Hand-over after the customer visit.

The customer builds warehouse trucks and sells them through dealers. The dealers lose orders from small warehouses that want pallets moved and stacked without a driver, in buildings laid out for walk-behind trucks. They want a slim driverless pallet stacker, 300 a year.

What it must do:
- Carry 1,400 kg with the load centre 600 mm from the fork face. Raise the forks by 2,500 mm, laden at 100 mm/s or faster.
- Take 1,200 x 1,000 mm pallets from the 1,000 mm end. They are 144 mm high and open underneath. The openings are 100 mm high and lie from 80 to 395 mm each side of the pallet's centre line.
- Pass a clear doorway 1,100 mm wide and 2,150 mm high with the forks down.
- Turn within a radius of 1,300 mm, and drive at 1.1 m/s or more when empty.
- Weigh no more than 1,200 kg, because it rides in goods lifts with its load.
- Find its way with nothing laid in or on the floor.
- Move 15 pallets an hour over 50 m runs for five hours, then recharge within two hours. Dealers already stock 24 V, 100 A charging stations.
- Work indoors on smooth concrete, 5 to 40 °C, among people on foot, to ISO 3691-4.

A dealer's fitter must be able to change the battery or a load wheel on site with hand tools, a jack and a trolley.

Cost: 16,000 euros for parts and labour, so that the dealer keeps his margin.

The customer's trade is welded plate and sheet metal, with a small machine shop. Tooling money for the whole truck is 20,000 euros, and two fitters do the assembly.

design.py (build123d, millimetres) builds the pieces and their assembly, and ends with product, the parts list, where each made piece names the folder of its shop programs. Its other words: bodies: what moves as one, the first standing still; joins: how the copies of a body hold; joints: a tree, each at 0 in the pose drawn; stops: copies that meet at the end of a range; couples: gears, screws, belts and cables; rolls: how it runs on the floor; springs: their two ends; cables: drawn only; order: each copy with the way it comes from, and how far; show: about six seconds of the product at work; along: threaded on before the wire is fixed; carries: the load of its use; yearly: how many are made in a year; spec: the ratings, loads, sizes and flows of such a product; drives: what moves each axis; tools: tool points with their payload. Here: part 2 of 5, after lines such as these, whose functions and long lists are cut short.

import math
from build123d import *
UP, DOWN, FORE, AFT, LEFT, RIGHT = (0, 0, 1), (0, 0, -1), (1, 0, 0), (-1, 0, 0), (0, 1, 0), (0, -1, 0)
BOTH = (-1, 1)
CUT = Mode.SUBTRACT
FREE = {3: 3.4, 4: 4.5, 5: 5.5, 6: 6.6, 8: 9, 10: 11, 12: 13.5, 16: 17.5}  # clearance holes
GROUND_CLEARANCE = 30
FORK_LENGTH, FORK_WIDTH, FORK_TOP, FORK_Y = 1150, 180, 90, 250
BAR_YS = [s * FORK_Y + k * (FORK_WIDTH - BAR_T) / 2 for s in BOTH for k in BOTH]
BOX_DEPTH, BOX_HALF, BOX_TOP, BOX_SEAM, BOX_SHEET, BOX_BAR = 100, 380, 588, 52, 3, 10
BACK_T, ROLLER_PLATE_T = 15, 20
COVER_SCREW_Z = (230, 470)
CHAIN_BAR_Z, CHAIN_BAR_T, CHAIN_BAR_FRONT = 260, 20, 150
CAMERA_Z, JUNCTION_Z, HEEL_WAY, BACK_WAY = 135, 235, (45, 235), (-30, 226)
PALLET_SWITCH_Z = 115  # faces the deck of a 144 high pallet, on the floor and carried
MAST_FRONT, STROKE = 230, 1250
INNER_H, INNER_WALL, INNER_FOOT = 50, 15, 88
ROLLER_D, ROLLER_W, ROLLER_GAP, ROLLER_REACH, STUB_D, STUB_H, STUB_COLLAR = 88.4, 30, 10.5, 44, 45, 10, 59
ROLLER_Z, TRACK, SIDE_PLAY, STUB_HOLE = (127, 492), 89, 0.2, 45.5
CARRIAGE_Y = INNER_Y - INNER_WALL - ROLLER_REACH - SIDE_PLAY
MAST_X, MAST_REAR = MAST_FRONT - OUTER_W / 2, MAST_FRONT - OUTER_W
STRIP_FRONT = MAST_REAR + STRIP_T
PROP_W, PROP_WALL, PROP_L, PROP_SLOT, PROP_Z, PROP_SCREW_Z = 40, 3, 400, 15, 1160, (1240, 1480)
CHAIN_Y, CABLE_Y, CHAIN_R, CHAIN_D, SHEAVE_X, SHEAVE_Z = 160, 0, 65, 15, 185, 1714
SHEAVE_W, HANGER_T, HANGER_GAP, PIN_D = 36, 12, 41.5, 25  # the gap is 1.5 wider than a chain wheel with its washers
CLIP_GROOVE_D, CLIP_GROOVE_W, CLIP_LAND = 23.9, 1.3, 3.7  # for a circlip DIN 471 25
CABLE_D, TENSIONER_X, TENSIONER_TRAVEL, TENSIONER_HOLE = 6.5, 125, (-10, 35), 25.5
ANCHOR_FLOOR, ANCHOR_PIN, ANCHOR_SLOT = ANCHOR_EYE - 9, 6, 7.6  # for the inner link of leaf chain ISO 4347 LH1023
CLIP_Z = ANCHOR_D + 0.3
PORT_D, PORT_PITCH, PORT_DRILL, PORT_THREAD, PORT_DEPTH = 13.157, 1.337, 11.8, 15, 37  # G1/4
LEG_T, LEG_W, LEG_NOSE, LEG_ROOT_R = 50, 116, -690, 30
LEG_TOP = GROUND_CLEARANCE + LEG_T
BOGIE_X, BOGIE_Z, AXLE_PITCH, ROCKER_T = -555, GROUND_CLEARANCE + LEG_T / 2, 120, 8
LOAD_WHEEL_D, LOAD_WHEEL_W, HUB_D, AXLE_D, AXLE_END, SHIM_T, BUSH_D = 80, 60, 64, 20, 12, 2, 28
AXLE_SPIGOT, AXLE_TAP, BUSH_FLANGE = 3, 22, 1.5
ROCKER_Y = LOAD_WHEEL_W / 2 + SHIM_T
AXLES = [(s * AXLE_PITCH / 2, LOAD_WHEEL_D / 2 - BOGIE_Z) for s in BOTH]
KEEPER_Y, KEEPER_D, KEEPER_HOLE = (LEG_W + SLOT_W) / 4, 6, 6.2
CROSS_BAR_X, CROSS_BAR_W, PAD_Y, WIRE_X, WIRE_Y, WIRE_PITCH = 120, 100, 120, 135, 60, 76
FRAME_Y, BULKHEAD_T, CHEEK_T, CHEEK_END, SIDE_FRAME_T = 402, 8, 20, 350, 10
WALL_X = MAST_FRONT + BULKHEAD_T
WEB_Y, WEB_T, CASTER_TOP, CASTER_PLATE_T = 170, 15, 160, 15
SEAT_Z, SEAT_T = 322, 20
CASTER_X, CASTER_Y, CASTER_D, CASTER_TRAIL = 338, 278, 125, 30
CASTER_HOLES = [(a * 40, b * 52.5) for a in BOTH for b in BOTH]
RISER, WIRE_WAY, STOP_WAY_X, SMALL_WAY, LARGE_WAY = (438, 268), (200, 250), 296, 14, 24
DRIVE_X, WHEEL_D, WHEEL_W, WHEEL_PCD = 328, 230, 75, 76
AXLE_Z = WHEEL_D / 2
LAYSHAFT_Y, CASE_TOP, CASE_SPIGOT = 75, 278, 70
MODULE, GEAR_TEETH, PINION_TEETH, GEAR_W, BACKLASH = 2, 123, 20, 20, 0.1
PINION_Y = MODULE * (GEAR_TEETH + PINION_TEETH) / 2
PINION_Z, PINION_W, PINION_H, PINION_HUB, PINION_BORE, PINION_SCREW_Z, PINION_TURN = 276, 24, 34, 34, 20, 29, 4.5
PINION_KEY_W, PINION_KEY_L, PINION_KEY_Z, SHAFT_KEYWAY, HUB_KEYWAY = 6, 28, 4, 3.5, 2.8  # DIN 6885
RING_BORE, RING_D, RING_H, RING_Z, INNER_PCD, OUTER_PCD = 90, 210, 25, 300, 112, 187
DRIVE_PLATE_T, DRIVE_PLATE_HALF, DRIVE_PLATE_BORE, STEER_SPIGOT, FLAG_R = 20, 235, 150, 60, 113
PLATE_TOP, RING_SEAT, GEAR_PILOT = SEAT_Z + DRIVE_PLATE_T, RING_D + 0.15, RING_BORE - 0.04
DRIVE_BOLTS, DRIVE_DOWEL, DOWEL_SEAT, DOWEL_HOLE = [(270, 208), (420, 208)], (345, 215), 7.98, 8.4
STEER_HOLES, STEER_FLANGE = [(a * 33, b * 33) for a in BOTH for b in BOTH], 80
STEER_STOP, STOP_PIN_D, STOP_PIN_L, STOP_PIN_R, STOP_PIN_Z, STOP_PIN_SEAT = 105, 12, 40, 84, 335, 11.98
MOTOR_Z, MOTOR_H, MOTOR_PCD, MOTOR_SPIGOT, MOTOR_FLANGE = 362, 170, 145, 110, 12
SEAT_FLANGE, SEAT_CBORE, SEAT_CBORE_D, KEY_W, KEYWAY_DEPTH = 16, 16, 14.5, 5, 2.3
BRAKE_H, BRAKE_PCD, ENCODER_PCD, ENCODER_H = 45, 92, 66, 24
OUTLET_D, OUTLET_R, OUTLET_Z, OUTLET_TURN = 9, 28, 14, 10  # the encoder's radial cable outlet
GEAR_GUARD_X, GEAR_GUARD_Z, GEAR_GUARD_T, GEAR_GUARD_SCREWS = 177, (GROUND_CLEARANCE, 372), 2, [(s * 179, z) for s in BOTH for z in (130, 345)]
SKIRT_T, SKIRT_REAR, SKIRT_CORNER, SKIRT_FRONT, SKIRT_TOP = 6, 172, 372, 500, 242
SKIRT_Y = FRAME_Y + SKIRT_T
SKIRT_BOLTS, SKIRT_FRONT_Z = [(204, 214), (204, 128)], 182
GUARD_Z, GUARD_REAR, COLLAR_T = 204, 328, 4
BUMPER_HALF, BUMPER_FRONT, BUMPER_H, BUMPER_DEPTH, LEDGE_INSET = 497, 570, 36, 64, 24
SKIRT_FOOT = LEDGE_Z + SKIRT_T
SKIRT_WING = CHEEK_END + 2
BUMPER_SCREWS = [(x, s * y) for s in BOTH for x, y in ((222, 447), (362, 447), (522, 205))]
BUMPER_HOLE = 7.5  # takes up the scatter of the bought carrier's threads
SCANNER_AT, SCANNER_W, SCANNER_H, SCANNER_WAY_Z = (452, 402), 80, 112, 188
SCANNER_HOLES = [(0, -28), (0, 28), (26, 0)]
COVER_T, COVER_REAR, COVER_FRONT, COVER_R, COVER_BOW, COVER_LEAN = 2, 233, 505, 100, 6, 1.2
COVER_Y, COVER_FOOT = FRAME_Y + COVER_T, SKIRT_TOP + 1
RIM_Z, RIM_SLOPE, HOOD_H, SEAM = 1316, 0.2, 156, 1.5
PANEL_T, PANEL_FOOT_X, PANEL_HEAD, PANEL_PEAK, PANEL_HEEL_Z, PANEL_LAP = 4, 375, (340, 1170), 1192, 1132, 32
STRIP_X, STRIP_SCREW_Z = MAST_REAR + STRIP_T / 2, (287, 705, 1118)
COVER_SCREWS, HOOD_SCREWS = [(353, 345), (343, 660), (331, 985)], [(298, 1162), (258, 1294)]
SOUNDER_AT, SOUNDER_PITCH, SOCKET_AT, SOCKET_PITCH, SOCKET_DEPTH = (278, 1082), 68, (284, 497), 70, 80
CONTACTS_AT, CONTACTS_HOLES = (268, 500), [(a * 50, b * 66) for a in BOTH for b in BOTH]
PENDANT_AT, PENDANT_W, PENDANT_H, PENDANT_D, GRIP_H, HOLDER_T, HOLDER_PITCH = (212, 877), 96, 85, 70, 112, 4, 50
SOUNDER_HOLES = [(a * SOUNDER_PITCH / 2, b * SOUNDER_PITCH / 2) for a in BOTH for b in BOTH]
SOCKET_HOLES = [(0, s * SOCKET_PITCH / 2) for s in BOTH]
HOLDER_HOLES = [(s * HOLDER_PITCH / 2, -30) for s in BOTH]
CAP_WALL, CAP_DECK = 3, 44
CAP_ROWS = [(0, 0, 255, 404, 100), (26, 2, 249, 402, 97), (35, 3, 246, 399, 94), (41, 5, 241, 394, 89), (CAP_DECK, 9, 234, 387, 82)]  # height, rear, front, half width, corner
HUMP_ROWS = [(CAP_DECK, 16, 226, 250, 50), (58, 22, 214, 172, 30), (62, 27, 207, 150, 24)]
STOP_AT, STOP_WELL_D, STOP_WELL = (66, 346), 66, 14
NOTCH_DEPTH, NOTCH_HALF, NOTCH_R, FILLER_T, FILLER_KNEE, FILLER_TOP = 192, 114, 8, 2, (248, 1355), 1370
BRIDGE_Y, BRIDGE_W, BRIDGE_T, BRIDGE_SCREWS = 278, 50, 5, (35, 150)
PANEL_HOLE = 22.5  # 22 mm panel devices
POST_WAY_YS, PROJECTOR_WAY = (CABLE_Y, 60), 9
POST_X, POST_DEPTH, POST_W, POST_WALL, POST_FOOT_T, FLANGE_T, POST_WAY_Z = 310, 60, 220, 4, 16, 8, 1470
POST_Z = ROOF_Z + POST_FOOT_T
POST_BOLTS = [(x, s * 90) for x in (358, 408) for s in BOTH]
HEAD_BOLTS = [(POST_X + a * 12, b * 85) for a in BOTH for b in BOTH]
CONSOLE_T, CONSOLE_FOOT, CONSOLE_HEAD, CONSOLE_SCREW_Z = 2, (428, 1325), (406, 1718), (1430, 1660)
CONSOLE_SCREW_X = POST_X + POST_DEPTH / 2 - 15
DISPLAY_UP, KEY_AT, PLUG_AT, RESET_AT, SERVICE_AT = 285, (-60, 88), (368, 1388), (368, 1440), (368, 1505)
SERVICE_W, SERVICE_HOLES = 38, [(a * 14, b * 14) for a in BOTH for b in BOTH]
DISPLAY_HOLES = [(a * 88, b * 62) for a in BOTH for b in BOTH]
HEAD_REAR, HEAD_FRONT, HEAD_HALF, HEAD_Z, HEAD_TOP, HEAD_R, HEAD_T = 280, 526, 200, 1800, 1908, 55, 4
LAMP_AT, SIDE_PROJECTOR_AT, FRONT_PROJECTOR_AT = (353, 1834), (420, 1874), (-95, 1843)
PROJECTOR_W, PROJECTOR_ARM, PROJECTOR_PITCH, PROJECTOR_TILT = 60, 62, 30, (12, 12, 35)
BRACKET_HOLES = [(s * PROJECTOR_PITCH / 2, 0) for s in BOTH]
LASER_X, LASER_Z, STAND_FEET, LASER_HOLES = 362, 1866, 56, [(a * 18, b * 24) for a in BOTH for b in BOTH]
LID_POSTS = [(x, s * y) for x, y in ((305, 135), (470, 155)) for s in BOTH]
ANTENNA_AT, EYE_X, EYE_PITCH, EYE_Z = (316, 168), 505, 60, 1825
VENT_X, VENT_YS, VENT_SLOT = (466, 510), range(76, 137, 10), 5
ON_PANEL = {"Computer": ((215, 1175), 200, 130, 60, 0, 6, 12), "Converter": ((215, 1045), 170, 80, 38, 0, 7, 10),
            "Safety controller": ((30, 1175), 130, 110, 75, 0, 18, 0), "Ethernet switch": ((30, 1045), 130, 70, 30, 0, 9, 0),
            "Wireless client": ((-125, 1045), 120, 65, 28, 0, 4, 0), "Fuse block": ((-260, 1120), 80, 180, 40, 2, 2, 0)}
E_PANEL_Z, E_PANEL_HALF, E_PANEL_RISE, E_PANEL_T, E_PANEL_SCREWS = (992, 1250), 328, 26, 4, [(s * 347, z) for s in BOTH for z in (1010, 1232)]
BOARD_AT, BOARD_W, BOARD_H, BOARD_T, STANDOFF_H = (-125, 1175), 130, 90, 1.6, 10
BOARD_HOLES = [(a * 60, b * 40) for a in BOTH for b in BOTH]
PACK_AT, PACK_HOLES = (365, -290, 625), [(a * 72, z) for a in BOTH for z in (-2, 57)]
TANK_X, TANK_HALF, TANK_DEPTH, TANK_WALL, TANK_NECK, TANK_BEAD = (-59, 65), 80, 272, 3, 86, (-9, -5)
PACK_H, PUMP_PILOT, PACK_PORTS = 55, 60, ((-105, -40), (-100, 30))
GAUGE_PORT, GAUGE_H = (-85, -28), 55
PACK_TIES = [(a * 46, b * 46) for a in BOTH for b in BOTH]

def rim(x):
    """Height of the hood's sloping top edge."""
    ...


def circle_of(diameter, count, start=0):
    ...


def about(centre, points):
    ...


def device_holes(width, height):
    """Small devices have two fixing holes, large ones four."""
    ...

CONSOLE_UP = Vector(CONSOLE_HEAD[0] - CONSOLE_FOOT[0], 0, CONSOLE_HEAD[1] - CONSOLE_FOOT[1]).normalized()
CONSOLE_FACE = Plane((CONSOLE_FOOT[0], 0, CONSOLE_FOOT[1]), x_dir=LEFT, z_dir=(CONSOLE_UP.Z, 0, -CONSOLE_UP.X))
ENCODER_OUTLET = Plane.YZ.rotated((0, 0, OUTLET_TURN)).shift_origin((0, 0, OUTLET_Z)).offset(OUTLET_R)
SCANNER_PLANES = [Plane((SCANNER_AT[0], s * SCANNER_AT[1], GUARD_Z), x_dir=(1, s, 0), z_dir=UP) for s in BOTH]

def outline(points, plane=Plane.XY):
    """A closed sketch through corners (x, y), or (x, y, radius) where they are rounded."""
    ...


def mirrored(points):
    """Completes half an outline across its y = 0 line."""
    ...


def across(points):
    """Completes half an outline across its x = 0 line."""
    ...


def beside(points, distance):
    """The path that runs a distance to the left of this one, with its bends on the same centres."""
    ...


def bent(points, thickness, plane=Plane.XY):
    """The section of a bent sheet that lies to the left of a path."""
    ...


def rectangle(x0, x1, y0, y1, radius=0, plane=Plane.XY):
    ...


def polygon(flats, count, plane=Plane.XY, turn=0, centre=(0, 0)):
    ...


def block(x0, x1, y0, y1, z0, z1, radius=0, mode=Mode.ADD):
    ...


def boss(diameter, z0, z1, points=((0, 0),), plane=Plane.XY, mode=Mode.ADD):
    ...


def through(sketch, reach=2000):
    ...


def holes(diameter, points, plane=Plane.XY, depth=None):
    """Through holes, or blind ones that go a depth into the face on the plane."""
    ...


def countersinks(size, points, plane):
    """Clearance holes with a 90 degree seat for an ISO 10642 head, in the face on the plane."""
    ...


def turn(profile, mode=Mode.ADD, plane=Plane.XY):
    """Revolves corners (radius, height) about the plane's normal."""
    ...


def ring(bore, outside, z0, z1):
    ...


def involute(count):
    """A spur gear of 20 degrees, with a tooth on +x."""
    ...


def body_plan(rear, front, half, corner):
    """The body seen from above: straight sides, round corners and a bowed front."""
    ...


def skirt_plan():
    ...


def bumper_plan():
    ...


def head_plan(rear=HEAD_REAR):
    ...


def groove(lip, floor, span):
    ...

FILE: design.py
def make_box_end():
    with BuildPart() as part:
        extrude(outline([(BOX_SEAM, GROUND_CLEARANCE), (BOX_DEPTH, GROUND_CLEARANCE, 3), (BOX_DEPTH, BOX_TOP - BOX_BAR), (BOX_SEAM, BOX_TOP - BOX_BAR)]), BOX_BAR)
    return part.part


def make_box_top():
    with BuildPart() as part:
        extrude(outline(mirrored([(BOX_SEAM, BOX_HALF), (BOX_DEPTH, BOX_HALF)])), BOX_BAR)
    return part.part


def make_roller_plate():
    """Reaches into the inner mast with two rollers"""
    front, top = MAST_X + 36, ROLLER_Z[1] + 42
    with BuildPart() as part:
        extrude(outline([(BOX_DEPTH, INNER_FOOT), (front, INNER_FOOT, 25), (front, top, 25), (BOX_DEPTH, top)]), ROLLER_PLATE_T)
        holes(STUB_HOLE, [(MAST_X, z) for z in ROLLER_Z])
    return part.part


def make_chain_bar():
    """The carriage hangs from it on both chains"""
    half = CARRIAGE_Y - ROLLER_PLATE_T
    with BuildPart() as part:
        extrude(rectangle(BOX_DEPTH, CHAIN_BAR_FRONT, -half, half), CHAIN_BAR_T)
        holes(FREE[16], [(SHEAVE_X - CHAIN_R, s * CHAIN_Y) for s in BOTH])
        holes(TENSIONER_HOLE, [(TENSIONER_X, CABLE_Y)])
        holes(6, [(WIRE_X, WIRE_Y)])
    return part.part


def make_carriage_cover():
    """The fork face: a pan with windows for the pallet camera and the pallet switches."""
    t, r, deep = BOX_SHEET, 2 * BOX_SHEET, BOX_SEAM - 1
    face = Plane((0, 0, 0), x_dir=RIGHT, z_dir=AFT)
    with BuildPart() as part:
        extrude(bent(mirrored([(deep, BOX_HALF), (0, BOX_HALF, r)]), t, Plane.XY.offset(GROUND_CLEARANCE)), BOX_TOP - r - 1 - GROUND_CLEARANCE)
        extrude(bent([(deep, BOX_TOP), (0, BOX_TOP, r), (0, BOX_TOP - 20)], t, Plane.XZ), BOX_HALF - r - 1, both=True)
        for s in BOTH:
            block(-1, t + 1, s * FORK_Y - FORK_WIDTH / 2 - 1, s * FORK_Y + FORK_WIDTH / 2 + 1, 0, FORK_TOP + 1, mode=CUT)
        through(rectangle(-42, 42, CAMERA_Z - 16, CAMERA_Z + 16, 6, face))
        holes(20, [(s * FORK_Y, PALLET_SWITCH_Z) for s in BOTH], face)
        holes(FREE[5], [(y, z) for y in (BAR_YS[0], BAR_YS[-1]) for z in COVER_SCREW_Z], face)
    return part.part


def make_fork_prop():
    """Stands over the right rubber pad while a load wheel is changed, and takes the back plate's lower edge in its slot"""
    half, bore, slot = PROP_W / 2, PROP_W / 2 - PROP_WALL, BACK_T / 2 + 0.5
    points = [(0, z - PROP_Z) for z in PROP_SCREW_Z]
    with BuildPart() as part:
        extrude(rectangle(-half, half, -half, half, 2 * PROP_WALL), PROP_L)
        through(rectangle(-bore, bore, -bore, bore, PROP_WALL))
        block(-slot, slot, -half - 1, half + 1, PROP_L - PROP_SLOT, PROP_L + 1, mode=CUT)
        holes(FREE[6], points, Plane.XZ)
        boss(12, 0, PROP_WALL + 1, points, Plane.XZ.offset(-half), CUT)
    return part.part


# ---- Load wheels

def make_wheel_hub():
    """Steel core of a bought load roller, with seats for two 6204 bearings"""
    half, seat = LOAD_WHEEL_W / 2, 23.5 - 0.01
    with BuildPart() as part:
        turn(mirrored([(20.5, half - 14), (seat, half - 14), (seat, half - 0.6), (seat + 0.6, half), (HUB_D / 2, half)]))
    return part.part


def make_wheel_tyre():
    """Polyurethane, cast and bonded onto the core; its tread is slightly crowned."""
    half, r = LOAD_WHEEL_W / 2 - 1, LOAD_WHEEL_D / 2
    with BuildPart() as part:
        turn(mirrored([(HUB_D / 2, half), (r - 0.3, half, 3), (r, 2)]))
    return part.part


def make_wheel_axle():
    """It stands still, and is g6 in the bearings. Its spigots slip into the rockers, and two screws hold it, so that a wheel is changed with a hexagon key"""
    end, seat, length = AXLE_END / 2 - 0.02, (AXLE_D - 0.01) / 2, ROCKER_Y + AXLE_SPIGOT
    with BuildPart() as part:
        turn(mirrored([(0, length), (end - 0.4, length), (end, length - 0.4), (end, ROCKER_Y), (seat - 0.5, ROCKER_Y), (seat, ROCKER_Y - 0.5)]))
        for plane in (Plane.XY, Plane.YX):
            holes(8, [(0, 0)], plane.offset(length), AXLE_TAP)
    return part.part


def make_rocker():
    """Shares the load between the two wheels of a leg"""
    x, z = AXLES[1]
    with BuildPart() as part:
        extrude(outline(across([(x + 19, z - 18, 15), (x + 19, z + 16, 15), (0, 26, 40)])), ROCKER_T)
        countersinks(8, AXLES, Plane.XY.offset(ROCKER_T))
        holes(AXLE_END, AXLES)
        holes(BUSH_D, [(0, 0)])
    return part.part


def make_bogie_pin():
    """A spring pin through the leg keeps it"""
    r, half = PIN_D / 2 - 0.02, LEG_W / 2
    with BuildPart() as part:
        turn(mirrored([(0, half), (r - 1, half), (r, half - 1)]))
        holes(KEEPER_HOLE, [(0, KEEPER_Y)], Plane.XZ)
    return part.part


# ---- Steering

def make_drive_plate():
    """Carries the slewing ring from below and the steering motor from above; the stop pin swings in the wider part of its bore"""
    rear, front, half = WALL_X + 3 - DRIVE_X, 134, DRIVE_PLATE_HALF
    r, past = STOP_PIN_R + 1, math.radians(STEER_STOP - 90)
    apex = STOP_PIN_D / 2 / math.cos(past)
    with BuildSketch() as swing:
        Circle(r)
        add(outline(across([(0, apex), (r, apex + r * math.tan(past)), (r, r)])), mode=CUT)
    with BuildPart() as part:
        extrude(outline(mirrored([(-116, 60, 20), (rear, 110, 20), (rear, half, 12), (front - 20, half, 12), (front, 110, 20)])), DRIVE_PLATE_T)
        holes(DRIVE_PLATE_BORE, [(0, 0)])
        through(swing.sketch)
        holes(RING_SEAT, [(0, 0)], Plane.YX, RING_Z + RING_H - SEAT_Z)
        holes(FREE[8], circle_of(OUTER_PCD, 8, 22.5))
        holes(STEER_SPIGOT, [(0, PINION_Y)])
        holes(6, about((0, PINION_Y), STEER_HOLES))
        holes(12, [(FLAG_R + 2, 0)])
        holes(FREE[12], [(x - DRIVE_X, s * y) for x, y in DRIVE_BOLTS for s in BOTH])
        holes(DOWEL_HOLE, [(DRIVE_DOWEL[0] - DRIVE_X, s * DRIVE_DOWEL[1]) for s in BOTH])
    return part.part


def make_steering_gear():
    """Sits on the reducer's spigot, and centres the slewing ring's inner race; its teeth are hardened"""
    land, bore, pilot = RING_Z - CASE_TOP, CASE_SPIGOT / 2, GEAR_PILOT / 2
    with BuildPart() as part:
        extrude(involute(GEAR_TEETH), GEAR_W, dir=UP)
        turn([(0, GEAR_W), (72, GEAR_W), (68, land), (pilot, land), (pilot, land + 4.4), (pilot - 0.6, land + 5), (0, land + 5)])
        turn([(0, 0), (bore + 0.6, 0), (bore, 0.6), (bore, land + 4.4), (bore + 0.6, land + 5), (0, land + 5)], CUT)
        holes(FREE[8], circle_of(INNER_PCD, 6))
        holes(5, [(FLAG_R, 0)])
    return part.part


def make_steering_pinion():
    """Keyed to the gearbox shaft, with a set screw on the key"""
    bore, hub = PINION_BORE / 2, PINION_HUB / 2
    with BuildPart() as part:
        extrude(involute(PINION_TEETH), PINION_W, dir=UP)
        turn([(0, PINION_W), (hub, PINION_W), (hub, PINION_H - 0.6), (hub - 0.6, PINION_H), (0, PINION_H)])
        turn([(0, 0), (bore, 0), (bore, PINION_H - 0.6), (bore + 0.6, PINION_H), (0, PINION_H)], CUT)
        through(rectangle(0, bore + HUB_KEYWAY, -PINION_KEY_W / 2, PINION_KEY_W / 2))
        holes(4, [(0, PINION_SCREW_Z)], Plane.YZ.offset(hub), hub - bore)
    return part.part


def make_motor_seat():
    """Reaches through the drive plate, centres the traction motor over the reducer and carries the steering's stop pin"""
    top, pilot, recess = MOTOR_Z - RING_Z - RING_H, RING_BORE / 2 - 0.02, MOTOR_SPIGOT / 2
    with BuildPart() as part:
        turn([(24, -5), (pilot - 0.6, -5), (pilot, -4.4), (pilot, 0), (67, 0), (68, 1), (68, top - SEAT_FLANGE), (84, top - SEAT_FLANGE), (84, top - 1), (83, top), (recess + 0.6, top), (recess, top - 0.6), (recess, top - 4), (24, top - 4)])
        holes(FREE[8], circle_of(INNER_PCD, 6))
        holes(SEAT_CBORE_D, circle_of(INNER_PCD, 6), Plane.XY.offset(top), SEAT_CBORE)
        holes(8, circle_of(MOTOR_PCD, 4, 45))
        holes(STOP_PIN_SEAT, [(0, STOP_PIN_Z - RING_Z - RING_H)], Plane.XZ.offset(STOP_PIN_R), STOP_PIN_L + 1)
    return part.part


def make_gear_guard():
    """Closes the drive bay toward the mast"""
    t, half, wall, (low, top) = GEAR_GUARD_T, WEB_Y - 5, MAST_FRONT - GEAR_GUARD_T, GEAR_GUARD_Z
    side = [(wall, half + 24), (wall, half, t), (GEAR_GUARD_X, half, 2 * t)]
    with BuildPart() as part:
        extrude(bent(mirrored(side), t, Plane.XY.offset(low)), top - 2 * t - 1 - low)
        extrude(bent([(wall, top), (GEAR_GUARD_X, top, 2 * t), (GEAR_GUARD_X, top - 20)], t, Plane.XZ), half - 2 * t - 1, both=True)
        holes(FREE[6], GEAR_GUARD_SCREWS, Plane.YZ)
    return part.part


# ---- Skirt: stitch-welded from inside, and bolted to the chassis

def make_skirt():
    """Its cut corners leave the pockets in which the scanners hang."""
    with BuildPart() as part:
        extrude(bent(skirt_plan(), SKIRT_T, Plane.XY.offset(SKIRT_FOOT)), SKIRT_TOP - SKIRT_FOOT)
        block(SKIRT_WING, SKIRT_FRONT + 1, -BUMPER_HALF, BUMPER_HALF, GUARD_Z, SKIRT_TOP, mode=CUT)
        holes(FREE[10], SKIRT_BOLTS, Plane.XZ)
        holes(FREE[8], [(s * (WEB_Y + WEB_T / 2), SKIRT_FRONT_Z) for s in BOTH], Plane.YZ)
        for plane in SCANNER_PLANES:
            holes(SMALL_WAY, [(0, SCANNER_WAY_Z - GUARD_Z)], Plane(plane.origin, x_dir=plane.y_dir, z_dir=plane.x_dir), 80)
    return part.part


def make_bumper_ledge():
    """The bumper hangs under it."""
    with BuildPart() as part:
        extrude(outline(beside(bumper_plan(), LEDGE_INSET) + beside(skirt_plan(), SKIRT_T)[::-1]), SKIRT_T)
        holes(BUMPER_HOLE, BUMPER_SCREWS)
    return part.part


def make_guard_plate():
    """Its ears carry the scanners and shield them from above."""
    half = [(478, 250), (SKIRT_WING, 376), (SKIRT_WING, SKIRT_Y), (GUARD_REAR, SKIRT_Y), (GUARD_REAR, SKIRT_Y + 8), (390, 426, 30), (448, 474, 20), (522, 404, 20), (516, 300, 60)]
    with BuildPart() as part:
        extrude(outline(mirrored(half + [(524, 0, 600)])), SKIRT_T)
        holes(FREE[5], [tuple(plane.from_local_coords(p))[:2] for plane in SCANNER_PLANES for p in SCANNER_HOLES])
    return part.part


def make_collar():
    """Closes the gap between guard plate and front cover."""
    with BuildPart() as part:
        extrude(bent(body_plan(SKIRT_WING, COVER_FRONT - COVER_T, FRAME_Y, COVER_R - COVER_T), COLLAR_T), SKIRT_TOP - GUARD_Z - SKIRT_T)
    return part.part


# ---- Covers

def body_skin(side_view):
    """The leaning, rolled skin of the body, trimmed to an outline seen from the side."""
    lean = math.radians(COVER_LEAN)
    foot = Plane((0, 0, COVER_FOOT), x_dir=(math.cos(lean), 0, math.sin(lean)), z_dir=(-math.sin(lean), 0, math.cos(lean)))
    extrude(bent(body_plan(COVER_REAR - 10, COVER_FRONT, COVER_Y, COVER_R), COVER_T, foot.offset(-30)), RIM_Z)
    extrude(outline(side_view, Plane.XZ), BUMPER_HALF, both=True, mode=Mode.INTERSECT)


def make_front_cover():
    """Its side edges lie under the side panels, on the same screws."""
    far, seam = BUMPER_FRONT, lambda x: rim(x) - HOOD_H - SEAM
    head = PANEL_HEAD[0] - PANEL_LAP + 6
    with BuildPart() as part:
        body_skin([(PANEL_FOOT_X - PANEL_LAP, COVER_FOOT), (far, COVER_FOOT), (far, seam(far)), (head, seam(head))])
        holes(FREE[6], COVER_SCREWS, Plane.XZ)
    return part.part


def make_hood():
    far = BUMPER_FRONT
    with BuildPart() as part:
        body_skin([(COVER_REAR, RIM_Z - HOOD_H), (far, rim(far) - HOOD_H), (far, rim(far)), (COVER_REAR, RIM_Z)])
        holes(FREE[6], HOOD_SCREWS, Plane.XZ)
    return part.part


def side_panel():
    rear = MAST_REAR
    extrude(outline([(rear, COVER_FOOT, 2), (PANEL_FOOT_X, COVER_FOOT, 2), (*PANEL_HEAD, 10), (COVER_REAR, PANEL_PEAK, 10), (STRIP_FRONT, PANEL_HEEL_Z), (rear, PANEL_HEEL_Z, 2)]), PANEL_T)
    holes(FREE[6], [(STRIP_X, z) for z in STRIP_SCREW_Z] + COVER_SCREWS + HOOD_SCREWS[:1])


def make_right_panel():
    """Carries the sounder, the pendant's holder and the charging socket."""
    with BuildPart() as part:
        side_panel()
        holes(58, [SOUNDER_AT])
        through(rectangle(SOCKET_AT[0] - 17, SOCKET_AT[0] + 17, SOCKET_AT[1] - 28, SOCKET_AT[1] + 28, 3))
        holes(4, about(SOUNDER_AT, SOUNDER_HOLES) + about(SOCKET_AT, SOCKET_HOLES) + about(PENDANT_AT, HOLDER_HOLES))
    return part.part


def make_left_panel():
    """Carries the contacts for the charging station"""
    with BuildPart() as part:
        side_panel()
        holes(50, [(CONTACTS_AT[0] + 20, CONTACTS_AT[1])])
        holes(4, about(CONTACTS_AT, CONTACTS_HOLES))
    return part.part


def make_pendant_holder():
    """A shelf with a lip; the pendant's grip drops through its slot."""
    t, half, reach = HOLDER_T, PENDANT_W / 2 - 8, PENDANT_D + 2 * HOLDER_T + 5
    with BuildPart() as part:
        extrude(bent([(-45, 0), (0, 0, 2 * t), (0, reach - t, t), (18, reach - t)], t, Plane.YZ), half, both=True)
        block(-24, 24, -10, 20, 24, reach + 5, mode=CUT)
        holes(FREE[4], HOLDER_HOLES)
    return part.part


def cap_loft(rows, wall, below):
    """Sections through rows of the cap; with a wall, through the room inside it."""
    def flank(i, way):
        path = [(way * row[i], row[0]) for row in rows]
        return [(way * size, z) for size, z in beside(path + [(path[-1][0] - 10, path[-1][1])], wall)[:-1]]

    def size_at(path, z):
        (a, low), (b, high) = next((pair for pair in zip(path, path[1:]) if pair[1][1] >= z), path[-2:])
        return a + (b - a) * (z - low) / (high - low)

    flanks, sections = [flank(1, -1), flank(2, 1), flank(3, 1), flank(4, 1)], []
    for z in [rows[0][0] - below] + [z for _, z in flanks[1][1:]]:
        plan = body_plan(*[size_at(path, z) for path in flanks])
        sections.append(outline([(*plan[0], 14 - wall), *plan[1:-1], (*plan[-1], 14 - wall)], Plane.XY.offset(z)))
    return sections


def cap_form(wall, below=0):
    """The cap as a solid, or what fills it."""
    r, floor = STOP_WELL_D / 2, CAP_DECK - STOP_WELL
    with BuildPart() as part:
        loft(cap_loft(CAP_ROWS, wall, below), ruled=True)
        loft(cap_loft(HUMP_ROWS, wall, wall + 0.5), ruled=True)
        for s in BOTH:
            turn([(0, floor - wall), (r - 6 + 0.7 * wall, floor - wall, 3 + wall), (r + 1.1 * wall + 0.4, CAP_DECK + 1), (0, CAP_DECK + 1)], CUT, Plane((STOP_AT[0], s * STOP_AT[1], 0)))
    return part.part


def make_cap():
    """Vacuum-formed, with a hump round the column and a well for each stop button; its notch lets it come off forward."""
    with BuildPart() as part:
        add(cap_form(0))
        add(cap_form(CAP_WALL, 1), mode=CUT)
        through(rectangle(-2 * NOTCH_R, NOTCH_DEPTH, -NOTCH_HALF, NOTCH_HALF, NOTCH_R))
        holes(PANEL_HOLE, [(STOP_AT[0], s * STOP_AT[1]) for s in BOTH])
        holes(6, [(x, s * BRIDGE_Y) for x in BRIDGE_SCREWS for s in BOTH])
    return part.part


# ---- Sensor column and head

def make_post():
    """Rectangular tube; the head's cables rise inside it."""
    x, y = POST_DEPTH / 2, POST_W / 2
    with BuildPart() as part:
        extrude(rectangle(-x, x, -y, y, 2 * POST_WALL), HEAD_Z - FLANGE_T - POST_Z)
        through(rectangle(POST_WALL - x, x - POST_WALL, POST_WALL - y, y - POST_WALL, POST_WALL))
        holes(4, [(CONSOLE_SCREW_X - POST_X, z - POST_Z) for z in CONSOLE_SCREW_Z], Plane.XZ)
        holes(LARGE_WAY, [(-y, POST_WAY_Z - POST_Z) for y in POST_WAY_YS], Plane((-x, 0, 0), x_dir=RIGHT, z_dir=AFT), POST_WALL + 1)
    return part.part


def make_post_foot():
    """Bolts the post to the roof"""
    with BuildPart() as part:
        extrude(rectangle(POST_X - POST_DEPTH / 2, 422, -POST_W / 2, POST_W / 2, 6), POST_FOOT_T)
        through(rectangle(POST_X - 22, POST_X + 22, -72, 72, 8))
        through(rectangle(POST_X + 42, 400, -72, 72, 8))
        holes(FREE[8], POST_BOLTS)
    return part.part


def make_post_top():
    with BuildPart() as part:
        extrude(rectangle(POST_X - POST_DEPTH / 2, POST_X + POST_DEPTH / 2, -POST_W / 2, POST_W / 2, 6), FLANGE_T)
        through(rectangle(POST_X - 18, POST_X + 18, -68, 68, 8))
        holes(6, HEAD_BOLTS)
    return part.part


def make_cap_filler():
    """Closes the cap's notch behind the post"""
    path = [(COVER_REAR + FILLER_T, RIM_Z - 2), (*FILLER_KNEE, FILLER_T), (POST_X - POST_DEPTH / 2, FILLER_TOP)]
    with BuildPart() as part:
        extrude(bent(path, FILLER_T, Plane.XZ), NOTCH_HALF - 2, both=True)
    return part.part


def make_console():
    """Leans against the post, with the touch screen and key switch in its face."""
    t, r, half, rear = CONSOLE_T, 2 * CONSOLE_T, POST_W / 2 + CONSOLE_T, POST_X + POST_DEPTH / 2
    (x0, z0), (x1, z1) = CONSOLE_FOOT, CONSOLE_HEAD
    foot = Plane((x0, 0, z0), x_dir=CONSOLE_FACE.z_dir, z_dir=CONSOLE_UP)
    ears = [p for z in CONSOLE_SCREW_Z[::-1] for p in ((rear, z + 12), (rear - 24, z + 12, 4), (rear - 24, z - 12, 4), (rear, z - 12))]
    with BuildPart() as part:
        extrude(bent(mirrored([(-140, -half), (0, -half, r)]), t, foot.offset(-20)), z1 - z0 + 40)
        extrude(outline([(rear, z0), (x0 + 5, z0), (x0 + 5, z1 - r - 1), (x1 - r - 2, z1 - r - 1), (x1 - r - 2, z1), (rear, z1), *ears], Plane.XZ), half, both=True, mode=Mode.INTERSECT)
        extrude(bent([(x1 - 20 * CONSOLE_UP.X, z1 - 20 * CONSOLE_UP.Z), (x1, z1, r), (rear + 0.5, z1)], t, Plane.XZ), half - r - 1, both=True)
        extrude(rectangle(-80, 80, DISPLAY_UP - 54, DISPLAY_UP + 54, 3, CONSOLE_FACE), -10, mode=CUT)
        holes(FREE[4], about((0, DISPLAY_UP), DISPLAY_HOLES), CONSOLE_FACE, 10)
        holes(PANEL_HOLE, [KEY_AT], CONSOLE_FACE, 10)
        holes(PANEL_HOLE, [PLUG_AT, RESET_AT, SERVICE_AT], Plane.XZ.offset(half), 10)
        holes(3, about(SERVICE_AT, SERVICE_HOLES), Plane.XZ.offset(half), 10)
        holes(FREE[4], [(CONSOLE_SCREW_X, z) for z in CONSOLE_SCREW_Z], Plane.XZ)
    return part.part


def make_head_floor():
    """Its rear edge is bent up as the back of the head."""
    t, half = HEAD_T, HEAD_HALF - HEAD_T
    with BuildPart() as part:
        extrude(bent([(HEAD_REAR, HEAD_TOP - t - HEAD_Z), (HEAD_REAR, 0, 2 * t), (HEAD_REAR + 20, 0)], t, Plane.XZ), half, both=True)
        extrude(outline(beside(head_plan(HEAD_REAR + 20), t)), t)
        through(rectangle(POST_X - 14, POST_X + 18, -68, 68, 8))
        holes(FREE[6], HEAD_BOLTS)
        holes(FREE[8], [(ANTENNA_AT[0], s * ANTENNA_AT[1]) for s in BOTH])
        holes(4, LID_POSTS + [(LASER_X + a * 14, b * STAND_FEET) for a in BOTH for b in BOTH])
        holes(FREE[4], [(EYE_X, s * EYE_PITCH / 2) for s in BOTH])
    return part.part


def make_head_wall():
    front = Plane.YZ.offset(HEAD_FRONT)
    with BuildPart() as part:
        extrude(bent(head_plan(), HEAD_T, Plane.XY.offset(HEAD_Z)), HEAD_TOP - HEAD_T - HEAD_Z)
        holes(PANEL_HOLE, [LAMP_AT], Plane.XZ)
        holes(4, about(SIDE_PROJECTOR_AT, BRACKET_HOLES), Plane.XZ)
        holes(PROJECTOR_WAY, [SIDE_PROJECTOR_AT], Plane.XZ)
        holes(4, about(FRONT_PROJECTOR_AT, BRACKET_HOLES), front)
        holes(PROJECTOR_WAY, [FRONT_PROJECTOR_AT], front)
        through(rectangle(-40, 40, EYE_Z - 11, EYE_Z + 11, 5, front))
    return part.part


def make_head_lid():
    with BuildPart() as part:
        extrude(outline(head_plan()), HEAD_T)
        holes(70, [(LASER_X, 0)])
        for y in VENT_YS:
            through(rectangle(*VENT_X, y - VENT_SLOT / 2, y + VENT_SLOT / 2, 2))
        holes(FREE[4], LID_POSTS)
    return part.part


def make_laser_stand():
    """Holds the navigation laser level under the lid's opening"""
    t, high, half = HEAD_T, LASER_Z - HEAD_Z - HEAD_T, 40
    path = [(STAND_FEET + 10, t), (half, t, t), (half, high, 2 * t), (-half, high, 2 * t), (-half, t, t), (-STAND_FEET - 10, t)]
    with BuildPart() as part:
        extrude(bent(path, t, Plane.YZ), 28, both=True)
        holes(FREE[4], [(a * 14, b * STAND_FEET) for a in BOTH for b in BOTH])
        holes(FREE[3], LASER_HOLES)
    return part.part


def make_projector_bracket():
    """The projector is aimed, then clamped between its legs."""
    t, half, reach = HEAD_T, PROJECTOR_W / 2 + HEAD_T, PROJECTOR_ARM + 12
    with BuildPart() as part:
        extrude(bent([(-half, reach), (-half, 0, 2 * t), (half, 0, 2 * t), (half, reach)], t, Plane.XZ), 12, both=True)
        extrude(outline([(-12, -1), (12, -1), (12, reach, 10), (-12, reach, 10)], Plane.YZ), half, both=True, mode=Mode.INTERSECT)
        holes(FREE[4], BRACKET_HOLES)
        holes(PROJECTOR_WAY, [(0, 0)])
        holes(FREE[5], [(0, PROJECTOR_ARM)], Plane.YZ)
    return part.part


# ---- Electrical panel

def make_electrical_panel():
    t, half, rise = E_PANEL_T, E_PANEL_HALF, E_PANEL_RISE
    path = [(half + 30, t), (half, t, t), (half, rise, 2 * t), (-half, rise, 2 * t), (-half, t, t), (-half - 30, t)]
    with BuildPart() as part:
        extrude(bent(path, t, Plane.XZ.offset(-E_PANEL_Z[1])), E_PANEL_Z[1] - E_PANEL_Z[0])
        holes(FREE[6], E_PANEL_SCREWS)
        holes(4, [p for centre, w, h, *_ in ON_PANEL.values() for p in about(centre, device_holes(w, h))])
        holes(4.2, about(BOARD_AT, BOARD_HOLES))
    return part.part

def make_output_board():
    """Switches the lamps, the projectors, the sounder and the brake, whose two poles also pass the safety controller's contacts."""
    with BuildPart() as part:
        extrude(rectangle(-BOARD_W / 2, BOARD_W / 2, -BOARD_H / 2, BOARD_H / 2), BOARD_T)
        holes(3.2, BOARD_HOLES)
    return part.part


# ---- Standard parts

def make_screw(name):
    """ISO 4762 cap, ISO 7380 button, ISO 7045 pan, ISO 10642 countersunk, ISO 4017 hexagon and ISO 4026 set screws."""
    kind, size = name.split()
    d, length = map(int, size[1:].split("x"))
    r, tip = d / 2, min(0.12 * d, 0.6)
    shank = [(0, -length), (r - tip, -length), (r, tip - length)]
    with BuildPart() as part:
        if kind == "ISO4762":
            head, top = {3: 5.5, 4: 7, 5: 8.5, 6: 10, 8: 13, 10: 16, 12: 18}[d] / 2, d
            turn([*shank, (r, 0), (head, 0), (head, 0.9 * d), (head - 0.1 * d, d), (0, d)])
        elif kind in ("ISO7380", "ISO7045"):
            head, top = {3: (2.8, 2.4), 4: (3.8, 2.2), 5: (4.75, 2.75), 6: (5.25, 3.3), 8: (7, 4.4), 10: (8.75, 5.5)}[d]
            turn([*shank, (r, 0), (head, 0), (head, 0.15 * top), (0.9 * head, 0.45 * top), (0.45 * head, top), (0, top)])
        elif kind == "ISO10642":
            top = 0
            turn([*shank, (r, -0.62 * d), (1.12 * d, 0), (0, 0)])
        elif kind == "ISO4026":
            top = 0
            turn([*shank, (r, 0), (0, 0)])
        else:
            flats, top = {8: (13, 5.3), 10: (16, 6.4), 12: (18, 7.5)}[d]
            turn([*shank, (r, 0), (0, 0)])
            extrude(polygon(flats, 6), top)
        if kind != "ISO4017":
            extrude(polygon((0.8 if kind == "ISO4762" else 0.55) * d, 6, Plane.XY.offset(top)), -0.4 * d, mode=CUT)
    return part.part


def make_nut(size, flats, height):
    with BuildPart() as part:
        extrude(polygon(flats, 6), height)
        holes(size, [(0, 0)])
    return part.part


def make_ring(bore, outside, height):
    """Bearing rings, shims, guide bands and standoffs."""
    with BuildPart() as part:
        ring(bore, outside, 0, height)
    return part.part


def make_pin(diameter, length):
    r, lead = diameter / 2, diameter / 10
    with BuildPart() as part:
        turn([(0, 0), (r - lead, 0), (r, lead), (r, length - lead), (r - lead, length), (0, length)])
    return part.part


def make_anchor_pin():
    """Its groove takes a DIN 6799 clip of size 5."""
    r = ANCHOR_PIN / 2 - 0.02
    with BuildPart() as part:
        turn([(0, -2), (5, -2), (5, 0), (r, 0), *groove(r, 2.5, (CLIP_Z, CLIP_Z + 0.74)), (r, CLIP_Z + 2.5), (r - 0.5, CLIP_Z + 3), (0, CLIP_Z + 3)])
    return part.part


def make_anchor_clip():
    with BuildPart() as part:
        ring(5, 11, 0, 0.7)
        block(0, 6, -2.05, 2.05, 0, 0.7, mode=CUT)
    return part.part


def make_circlip():
    with BuildPart() as part:
        ring(CLIP_GROOVE_D, 31, 0, 1.2)
        block(10, 17, -1.5, 1.5, 0, 1.2, mode=CUT)
    return part.part


def make_flanged_bush():
    bore, outside = PIN_D / 2 + 0.02, BUSH_D / 2 + 0.02
    with BuildPart() as part:
        turn([(bore, -10), (outside, -10), (outside, 0), (17.5, 0), (17.5, BUSH_FLANGE), (bore, BUSH_FLANGE)])
    return part.part


def make_pinion_key():
    floor = PINION_BORE / 2 - SHAFT_KEYWAY
    with BuildPart() as part:
        block(floor, floor + PINION_KEY_W, -PINION_KEY_W / 2, PINION_KEY_W / 2, 0, PINION_KEY_L)
    return part.part


def make_o_ring(bore, cord):
    with BuildPart() as part:
        Torus(bore / 2 + cord / 2, cord / 2)
    return part.part


def make_u_cup():
    with BuildPart() as part:
        turn([(15, 0), (16.4, 0), (17, 4), (18, 4), (18.6, 0), (20.5, 0), (19.8, 7), (15, 7)])
    return part.part


def make_wiper():
    with BuildPart() as part:
        turn([(16.2, 0), (20, 0), (20, 4), (18, 4), (17, 5.8), (15.5, 5.8)])
    return part.part


def make_shaft_seal():
    with BuildPart() as part:
        turn([(15.3, 0), (26, 0), (26, 7), (23, 7), (23, 2.5), (18, 2.5), (17.5, 6), (14.1, 6)])
    return part.part


def make_grommet(hole, wall, cable):
    """Its groove fits a hole through a wall that lies under z = 0."""
    r, bore = hole / 2, cable / 2 + 0.5
    with BuildPart() as part:
        turn([(bore, 2), (r + 2, 2, 1), (r + 2, 0), (r, 0), (r, -wall), (r + 1.2, -wall), (r - 0.5, -wall - 2), (bore, -wall - 2)])
    return part.part


def make_cable_gland():
    with BuildPart() as part:
        turn([(0, -8), (8, -8), (8, 0), (7.6, 0), (7.6, 5.5), (10.6, 5.5), (10.6, 19), (10, 21), (7.6, 25), (0, 25)])
        extrude(polygon(19, 6), 3.5)
        holes(10, [(0, 0)])
    return part.part


def make_skirt_shim():
    with BuildPart() as part:
        block(-15, 15, -15, 15, 0, SHIM_T, 2)
        holes(FREE[10], [(0, 0)])
        through(rectangle(0, 16, -FREE[10] / 2, FREE[10] / 2))
    return part.part


def make_lid_post():
    length = HEAD_TOP - HEAD_Z - 2 * HEAD_T
    with BuildPart() as part:
        extrude(polygon(8, 6), length)
        boss(4, -5, 0)
        holes(4, [(0, 0)], Plane.XY.offset(length), 10)
    return part.part


def make_rubber_pad():
    with BuildPart() as part:
        turn([(0, -10), (4, -10), (4, 0), (15, 0), (15, FORK_TOP - LEG_TOP, 2), (0, FORK_TOP - LEG_TOP)])
    return part.part


# ---- Bought units of the mast and the running gear

def make_roller_stub():
    """Weld-in stub of a combined bearing, with its side thrust roller, which an eccentric sets."""
    r, collar, face = STUB_D / 2, STUB_COLLAR / 2, ROLLER_GAP + ROLLER_W - 1
    with BuildPart() as part:
        turn([(0, -STUB_H), (r - 0.6, -STUB_H), (r, 0.6 - STUB_H), (r, 0), (collar, 0), (collar, ROLLER_GAP - 0.2), (collar - 2, ROLLER_GAP - 0.2), (collar - 2, face), (0, face)])
        boss(24, -10, 10, [(0, ROLLER_REACH - 12)], Plane.YZ)
    return part.part


def make_roller_ring():
    r, bore, top = ROLLER_D / 2, STUB_COLLAR / 2 - 1.95, ROLLER_GAP + ROLLER_W
    with BuildPart() as part:
        turn([(bore, ROLLER_GAP), (r, ROLLER_GAP, 2), (r, top, 3), (bore, top)])
    return part.part


def make_port_fitting():
    """G1/4 swivel elbow with a burst valve."""
    with BuildPart() as part:
        boss(PORT_D, -11, 0)
        extrude(polygon(19, 6), 62)
        boss(14, 0, 26, [(0, -52)], Plane((0, 0, 0), x_dir=FORE, z_dir=LEFT))
        boss(6, -11, 55, mode=CUT)
        boss(6, 0, 26, [(0, -52)], Plane((0, 0, 0), x_dir=FORE, z_dir=LEFT), CUT)
    return part.part


def make_caster_top():
    with BuildPart() as part:
        block(-52, 52, -66, 66, CASTER_TOP - 6, CASTER_TOP, 10)
        turn([(0, CASTER_TOP - 24), (26, CASTER_TOP - 24), (26, CASTER_TOP - 20), (20, CASTER_TOP - 20), (20, CASTER_TOP - 14), (42, CASTER_TOP - 14), (42, CASTER_TOP - 6), (0, CASTER_TOP - 6)])
        holes(FREE[10], CASTER_HOLES)
    return part.part


def make_caster_fork():
    """Its spring gives way, so that the drive wheel stays loaded; it is drawn rigid"""
    x, z, top = -CASTER_TRAIL, CASTER_D / 2, CASTER_TOP - 14.1
    with BuildPart() as part:
        extrude(outline([(x - 18, z - 18, 14), (x + 18, z - 18, 14), (38, top - 14), (38, top), (-42, top), (x - 18, z + 30)], Plane.XZ), 32, both=True)
        block(-80, 80, -26, 26, 0, top - 5.8, mode=CUT)
        boss(30, top - 48, top, [(50, 0)])
        holes(40.1, [(0, 0)])
        boss(20, -35, 35, [(x, z)], Plane.XZ)
    return part.part


def make_caster_wheel():
    r = CASTER_D / 2
    with BuildPart() as part:
        turn(mirrored([(10.05, 25.8), (22, 25.8), (26, 14), (44, 14), (48, 23), (r, 23, 5)]))
    return part.part


# ---- Bought units of the drive module, with the reducer's heights from the floor

WHEEL_PLANE = Plane((0, 0, AXLE_Z), x_dir=FORE, z_dir=LEFT)


def make_reducer_case():
    """Iron case of the helical-bevel reducer; it swings with the wheel."""
    lay = [(0, LAYSHAFT_Y)]
    with BuildPart() as part:
        turn([(0, 42), (80, 42), (88, 50), (88, 98), (80, 106), (44, 108), (42, 122), (0, 122)], plane=WHEEL_PLANE)
        boss(62, AXLE_Z + 60, 236, lay)
        block(-68, 68, -68, LAYSHAFT_Y + 68, 235, CASE_TOP - 4, 67)
        boss(134, CASE_TOP - 4, CASE_TOP)
        boss(CASE_SPIGOT - 0.04, CASE_TOP, CASE_TOP + 20)
        turn([(0, 42), (26, 42), (26, 50), (31, 50), (31, 67), (80, 67), (80, 98), (31, 98), (31, 115), (0, 115)], CUT, WHEEL_PLANE)
        boss(124, 241, 260, lay, mode=CUT)
        boss(36.1, 241, CASE_TOP + 20, mode=CUT)
        boss(44.2, 279.9, 290.1, mode=CUT)
        boss(25.1, AXLE_Z + 60, 268, lay, mode=CUT)
        holes(8, circle_of(INNER_PCD, 6), Plane.XY.offset(CASE_TOP), 15)
    return part.part


def make_reducer_input():
    """The first pinion, with a keyed bore for the motor's shaft."""
    with BuildPart() as part:
        turn([(0, 241.1), (14.9, 241.1), (14.9, 262), (18, 262), (18, 280), (22, 280), (22, 290), (18, 290), (18, 350), (11.6, 350), (11, 349.4), (11, 306), (0, 306)])
        block(0, 13.8, -3, 3, 310, 350, mode=CUT)
    return part.part


def make_reducer_layshaft():
    """Helical wheel above, bevel pinion below."""
    with BuildPart() as part:
        turn([(0, AXLE_Z + 52), (7.2, AXLE_Z + 52), (10.3, AXLE_Z + 73.5), (10.3, AXLE_Z + 80), (12.5, AXLE_Z + 80), (12.5, 241.1), (59.9, 241.1), (59.9, 259), (12.5, 259), (12.5, 267.9), (0, 267.9)])
    return part.part


def make_reducer_output():
    """Crown wheel, wheel shaft and wheel flange."""
    with BuildPart() as part:
        turn([(0, 2), (24, 2), (25, 3), (25, 16), (52, 16), (52, 34), (15, 38), (15, 67.1), (20, 67.1), (20, 88), (52, 88), (52, LAYSHAFT_Y + 7.5), (73.5, LAYSHAFT_Y + 10.6), (73.5, 96), (20, 96), (20, 97.9), (15, 97.9), (15, 114), (0, 114)])
        holes(10, circle_of(WHEEL_PCD, 5))
    return part.part


def make_drive_wheel():
    half = WHEEL_W / 2
    with BuildPart() as part:
        turn([(25.02, 4), (78, 4, 6), (82, -half), (92, -half), (92, half), (82, half), (78, 16, 6), (25.02, 16)])
        holes(FREE[10], circle_of(WHEEL_PCD, 5))
    return part.part


def make_drive_tyre():
    with BuildPart() as part:
        turn(mirrored([(92, WHEEL_W / 2), (WHEEL_D / 2, WHEEL_W / 2 - 2, 6)]))
    return part.part


def make_slewing_inner():
    with BuildPart() as part:
        turn([(RING_BORE / 2, 0), (73.5, 0), (73.5, 8), (78, RING_H / 2), (73.5, RING_H - 8), (73.5, RING_H), (RING_BORE / 2, RING_H)])
        holes(FREE[8], circle_of(INNER_PCD, 6))
    return part.part


def make_slewing_outer():
    r = RING_D / 2 - 0.02
    with BuildPart() as part:
        turn([(73.6, 0), (r, 0), (r, RING_H - 0.6), (r - 0.6, RING_H), (73.6, RING_H), (73.6, RING_H - 8), (78.1, RING_H / 2), (73.6, 8)])
        holes(8, circle_of(OUTER_PCD, 8, 22.5))
    return part.part


def make_traction_stator():
    """130 flange, 110 spigot, bolt circle 145."""
    with BuildPart() as part:
        extrude(rectangle(-65, 65, -65, 65, 14), MOTOR_FLANGE)
        boss(MOTOR_SPIGOT - 0.04, -3.5, 0)
        extrude(polygon(124, 8, turn=22.5), MOTOR_H)
        block(60, 84, -32, 32, MOTOR_H - 62, MOTOR_H - 8, 4)
        boss(71, 26, MOTOR_H - 26, mode=CUT)
        holes(25.1, [(0, 0)])
        holes(FREE[8], circle_of(MOTOR_PCD, 4, 45))
        holes(5, circle_of(BRAKE_PCD, 3, 60), Plane.XY.offset(MOTOR_H), 14)
    return part.part


def make_traction_rotor():
    top = MOTOR_H + BRAKE_H + 8
    with BuildPart() as part:
        turn([(0, -55), (10.4, -55), (10.99, -54.4), (10.99, -4), (12.5, -4), (12.5, 26.1), (35, 26.1), (35, MOTOR_H - 26.1), (12.5, MOTOR_H - 26.1), (12.5, MOTOR_H), (7.5, MOTOR_H), (7.5, top), (0, top)])
        block(0, 13.5, -2.99, 2.99, -50, -14)
        block(0, 9.5, -2.49, 2.49, MOTOR_H + 1, MOTOR_H + 19)
    return part.part


def make_brake_body():
    """Springs close it on the disc when its coil is off; two thumb screws lift them, to tow a dead truck."""
    with BuildPart() as part:
        turn([(14, 0), (55, 0), (55, 5), (51, 5), (51, 13), (55, 13), (55, BRAKE_H - 1), (54, BRAKE_H), (14, BRAKE_H), (14, 12.2), (39, 12.2), (39, 4.8), (14, 4.8)])
        boss(11, BRAKE_H, BRAKE_H + 10, circle_of(BRAKE_PCD, 2, 90))
        holes(FREE[5], circle_of(BRAKE_PCD, 3, 60))
        holes(4, circle_of(ENCODER_PCD, 2, 90), Plane.XY.offset(BRAKE_H), 12)
    return part.part


def make_brake_disc():
    with BuildPart() as part:
        turn([(7.5, 0), (13, 0), (13, 5), (38, 5), (38, 12), (13, 12), (13, 20), (7.5, 20)])
        block(0, 7.5 + KEYWAY_DEPTH, -KEY_W / 2, KEY_W / 2, 0, 20, mode=CUT)
    return part.part


def make_encoder_head():
    """Its lead leaves at the side, which gives it room to bend under the clamp."""
    with BuildPart() as part:
        turn([(14, 0), (39, 0), (39, 4), (26, 4), (26, ENCODER_H, 3), (0, ENCODER_H), (0, 10), (14, 10)])
        boss(OUTLET_D, -5, 0, plane=ENCODER_OUTLET)
        holes(FREE[4], circle_of(ENCODER_PCD, 2, 90))
    return part.part


def make_steering_gearbox():
    """Its long nose carries the output bearings down to the pinion's hub."""
    half, r, nose = STEER_FLANGE / 2, STEER_SPIGOT / 2 - 0.02, PINION_Z + PINION_H + 1 - PLATE_TOP
    with BuildPart() as part:
        block(-half, half, -half, half, 0, 10, 6)
        turn([(0, nose), (r - 0.6, nose), (r, nose + 0.6), (r, 0), (half - 1, 0), (half - 1, 92), (0, 92)])
        turn([(0, nose), (12.55, nose), (12.55, 30), (30, 30), (30, 74), (7.1, 74), (7.1, 92), (0, 92)], CUT)
        holes(FREE[6], STEER_HOLES)
    return part.part


def make_steering_shaft():
    """Planet carrier and output shaft; the peak torque bends it at its shoulder with 110 MPa."""
    end, r = PINION_Z + 1 - PLATE_TOP, PINION_BORE / 2 - 0.01
    shoulder, key = (PINION_Z + z - PLATE_TOP for z in (PINION_H, PINION_KEY_Z))
    with BuildPart() as part:
        turn([(0, end), (r - 0.6, end), (r, end + 0.6), (r, shoulder, 0.5), (12.5, shoulder), (12.5, 30.1), (29.5, 30.1), (29.5, 60), (0, 60)])
        block(PINION_BORE / 2 - SHAFT_KEYWAY, PINION_BORE, -PINION_KEY_W / 2, PINION_KEY_W / 2, key, key + PINION_KEY_L, mode=CUT)
    return part.part


def make_steering_stator():
    """With its absolute encoder under the end cap."""
    with BuildPart() as part:
        extrude(polygon(60, 8, Plane.XY.offset(92), 22.5), 100)
        boss(54, 192, 214)
        block(28, 42, -14, 14, 165, 190, 3)
        turn([(0, 92), (7.05, 92), (7.05, 108), (16.5, 108), (16.5, 176), (7.05, 176), (7.05, 200), (0, 200)], CUT)
    return part.part


def make_steering_rotor():
    with BuildPart() as part:
        turn([(0, 60.3), (7, 60.3), (7, 108.1), (16, 108.1), (16, 175.9), (7, 175.9), (7, 199), (0, 199)])
    return part.part


def make_zero_switch():
    with BuildPart() as part:
        boss(12, -37, 18)
    return part.part


# ---- Hydraulic power pack and battery

def make_pump_manifold():
    """With gear pump, relief valve, check valve, and the lowering valve's solenoid with its hand knob. The motor and the tank sit on its pilots."""
    wall, (down, side), neck = WALL_X - PACK_AT[0], PACK_PORTS, TANK_NECK / 2
    with BuildPart() as part:
        block(wall, 55, -55, 55, 0, PACK_H)
        block(wall, wall + 12, -85, 85, -12, PACK_H + 12)
        boss(34, 55, 85, [(-24, 28)], Plane.YZ)
        boss(18, 85, 93, [(-24, 28)], Plane.YZ)
        extrude(polygon(19, 6, Plane.YZ.offset(55), centre=(24, 28)), 16)
        extrude(polygon(19, 6, centre=down), -22)
        extrude(polygon(19, 6, Plane.XZ.offset(-55), centre=side), -18)
        turn([(0, -22), (neck - 1, -22), (neck, -19), *groove(neck, 40, (-17, -12)), *groove(neck, neck - 1, TANK_BEAD), (neck, 0), (0, 0)])
        block(-28, 28, -28, 28, -80, -22, 12)
        boss(14, 20 - TANK_DEPTH, -80)
        boss(50, 6 - TANK_DEPTH, 21 - TANK_DEPTH)
        holes(PUMP_PILOT, [(0, 0)], Plane.XY.offset(PACK_H), 5)
        holes(6, PACK_TIES, Plane.XY.offset(PACK_H), 18)
        holes(PORT_D, [GAUGE_PORT], Plane.XY.offset(PACK_H), PORT_THREAD)
        holes(FREE[8], PACK_HOLES, Plane.YZ)
    return part.part


def make_pressure_sensor():
    """Weighs the load by the pressure in the lift cylinders."""
    with BuildPart() as part:
        boss(PORT_D, -11, 0)
        extrude(polygon(22, 6), 12)
        boss(20, 12, GAUGE_H)
    return part.part


def make_oil_tank():
    """Between filler and strainer it holds 3.5 litres; the full stroke draws 3.1. A bead in its neck snaps into the manifold's pilot, and a band locks it there."""
    (rear, front), half, t, r = TANK_X, TANK_HALF, TANK_WALL, TANK_NECK / 2
    with BuildPart() as part:
        boss(TANK_NECK + 2 * t, -28, 0)
        block(rear, front, -half, half, -TANK_DEPTH, -26, 20)
        boss(26, front, front + 14, [(-22, -48)], Plane.YZ)
        block(rear + t, front - t, t - half, half - t, t - TANK_DEPTH, -26 - t, 20 - t, CUT)
        turn([(0, -30), (r, -30), (r, TANK_BEAD[0]), (r - 0.7, TANK_BEAD[0]), (r - 0.7, TANK_BEAD[0] + 1), (r, TANK_BEAD[1]), (r, 0), (0, 0)], CUT)
    return part.part


def make_tank_band():
    r = TANK_NECK / 2 + TANK_WALL
    with BuildPart() as part:
        ring(2 * r, 2 * r + 2, -20, -5)
        block(r + 0.5, r + 11, -12, 12, -19, -6, 2)
    return part.part
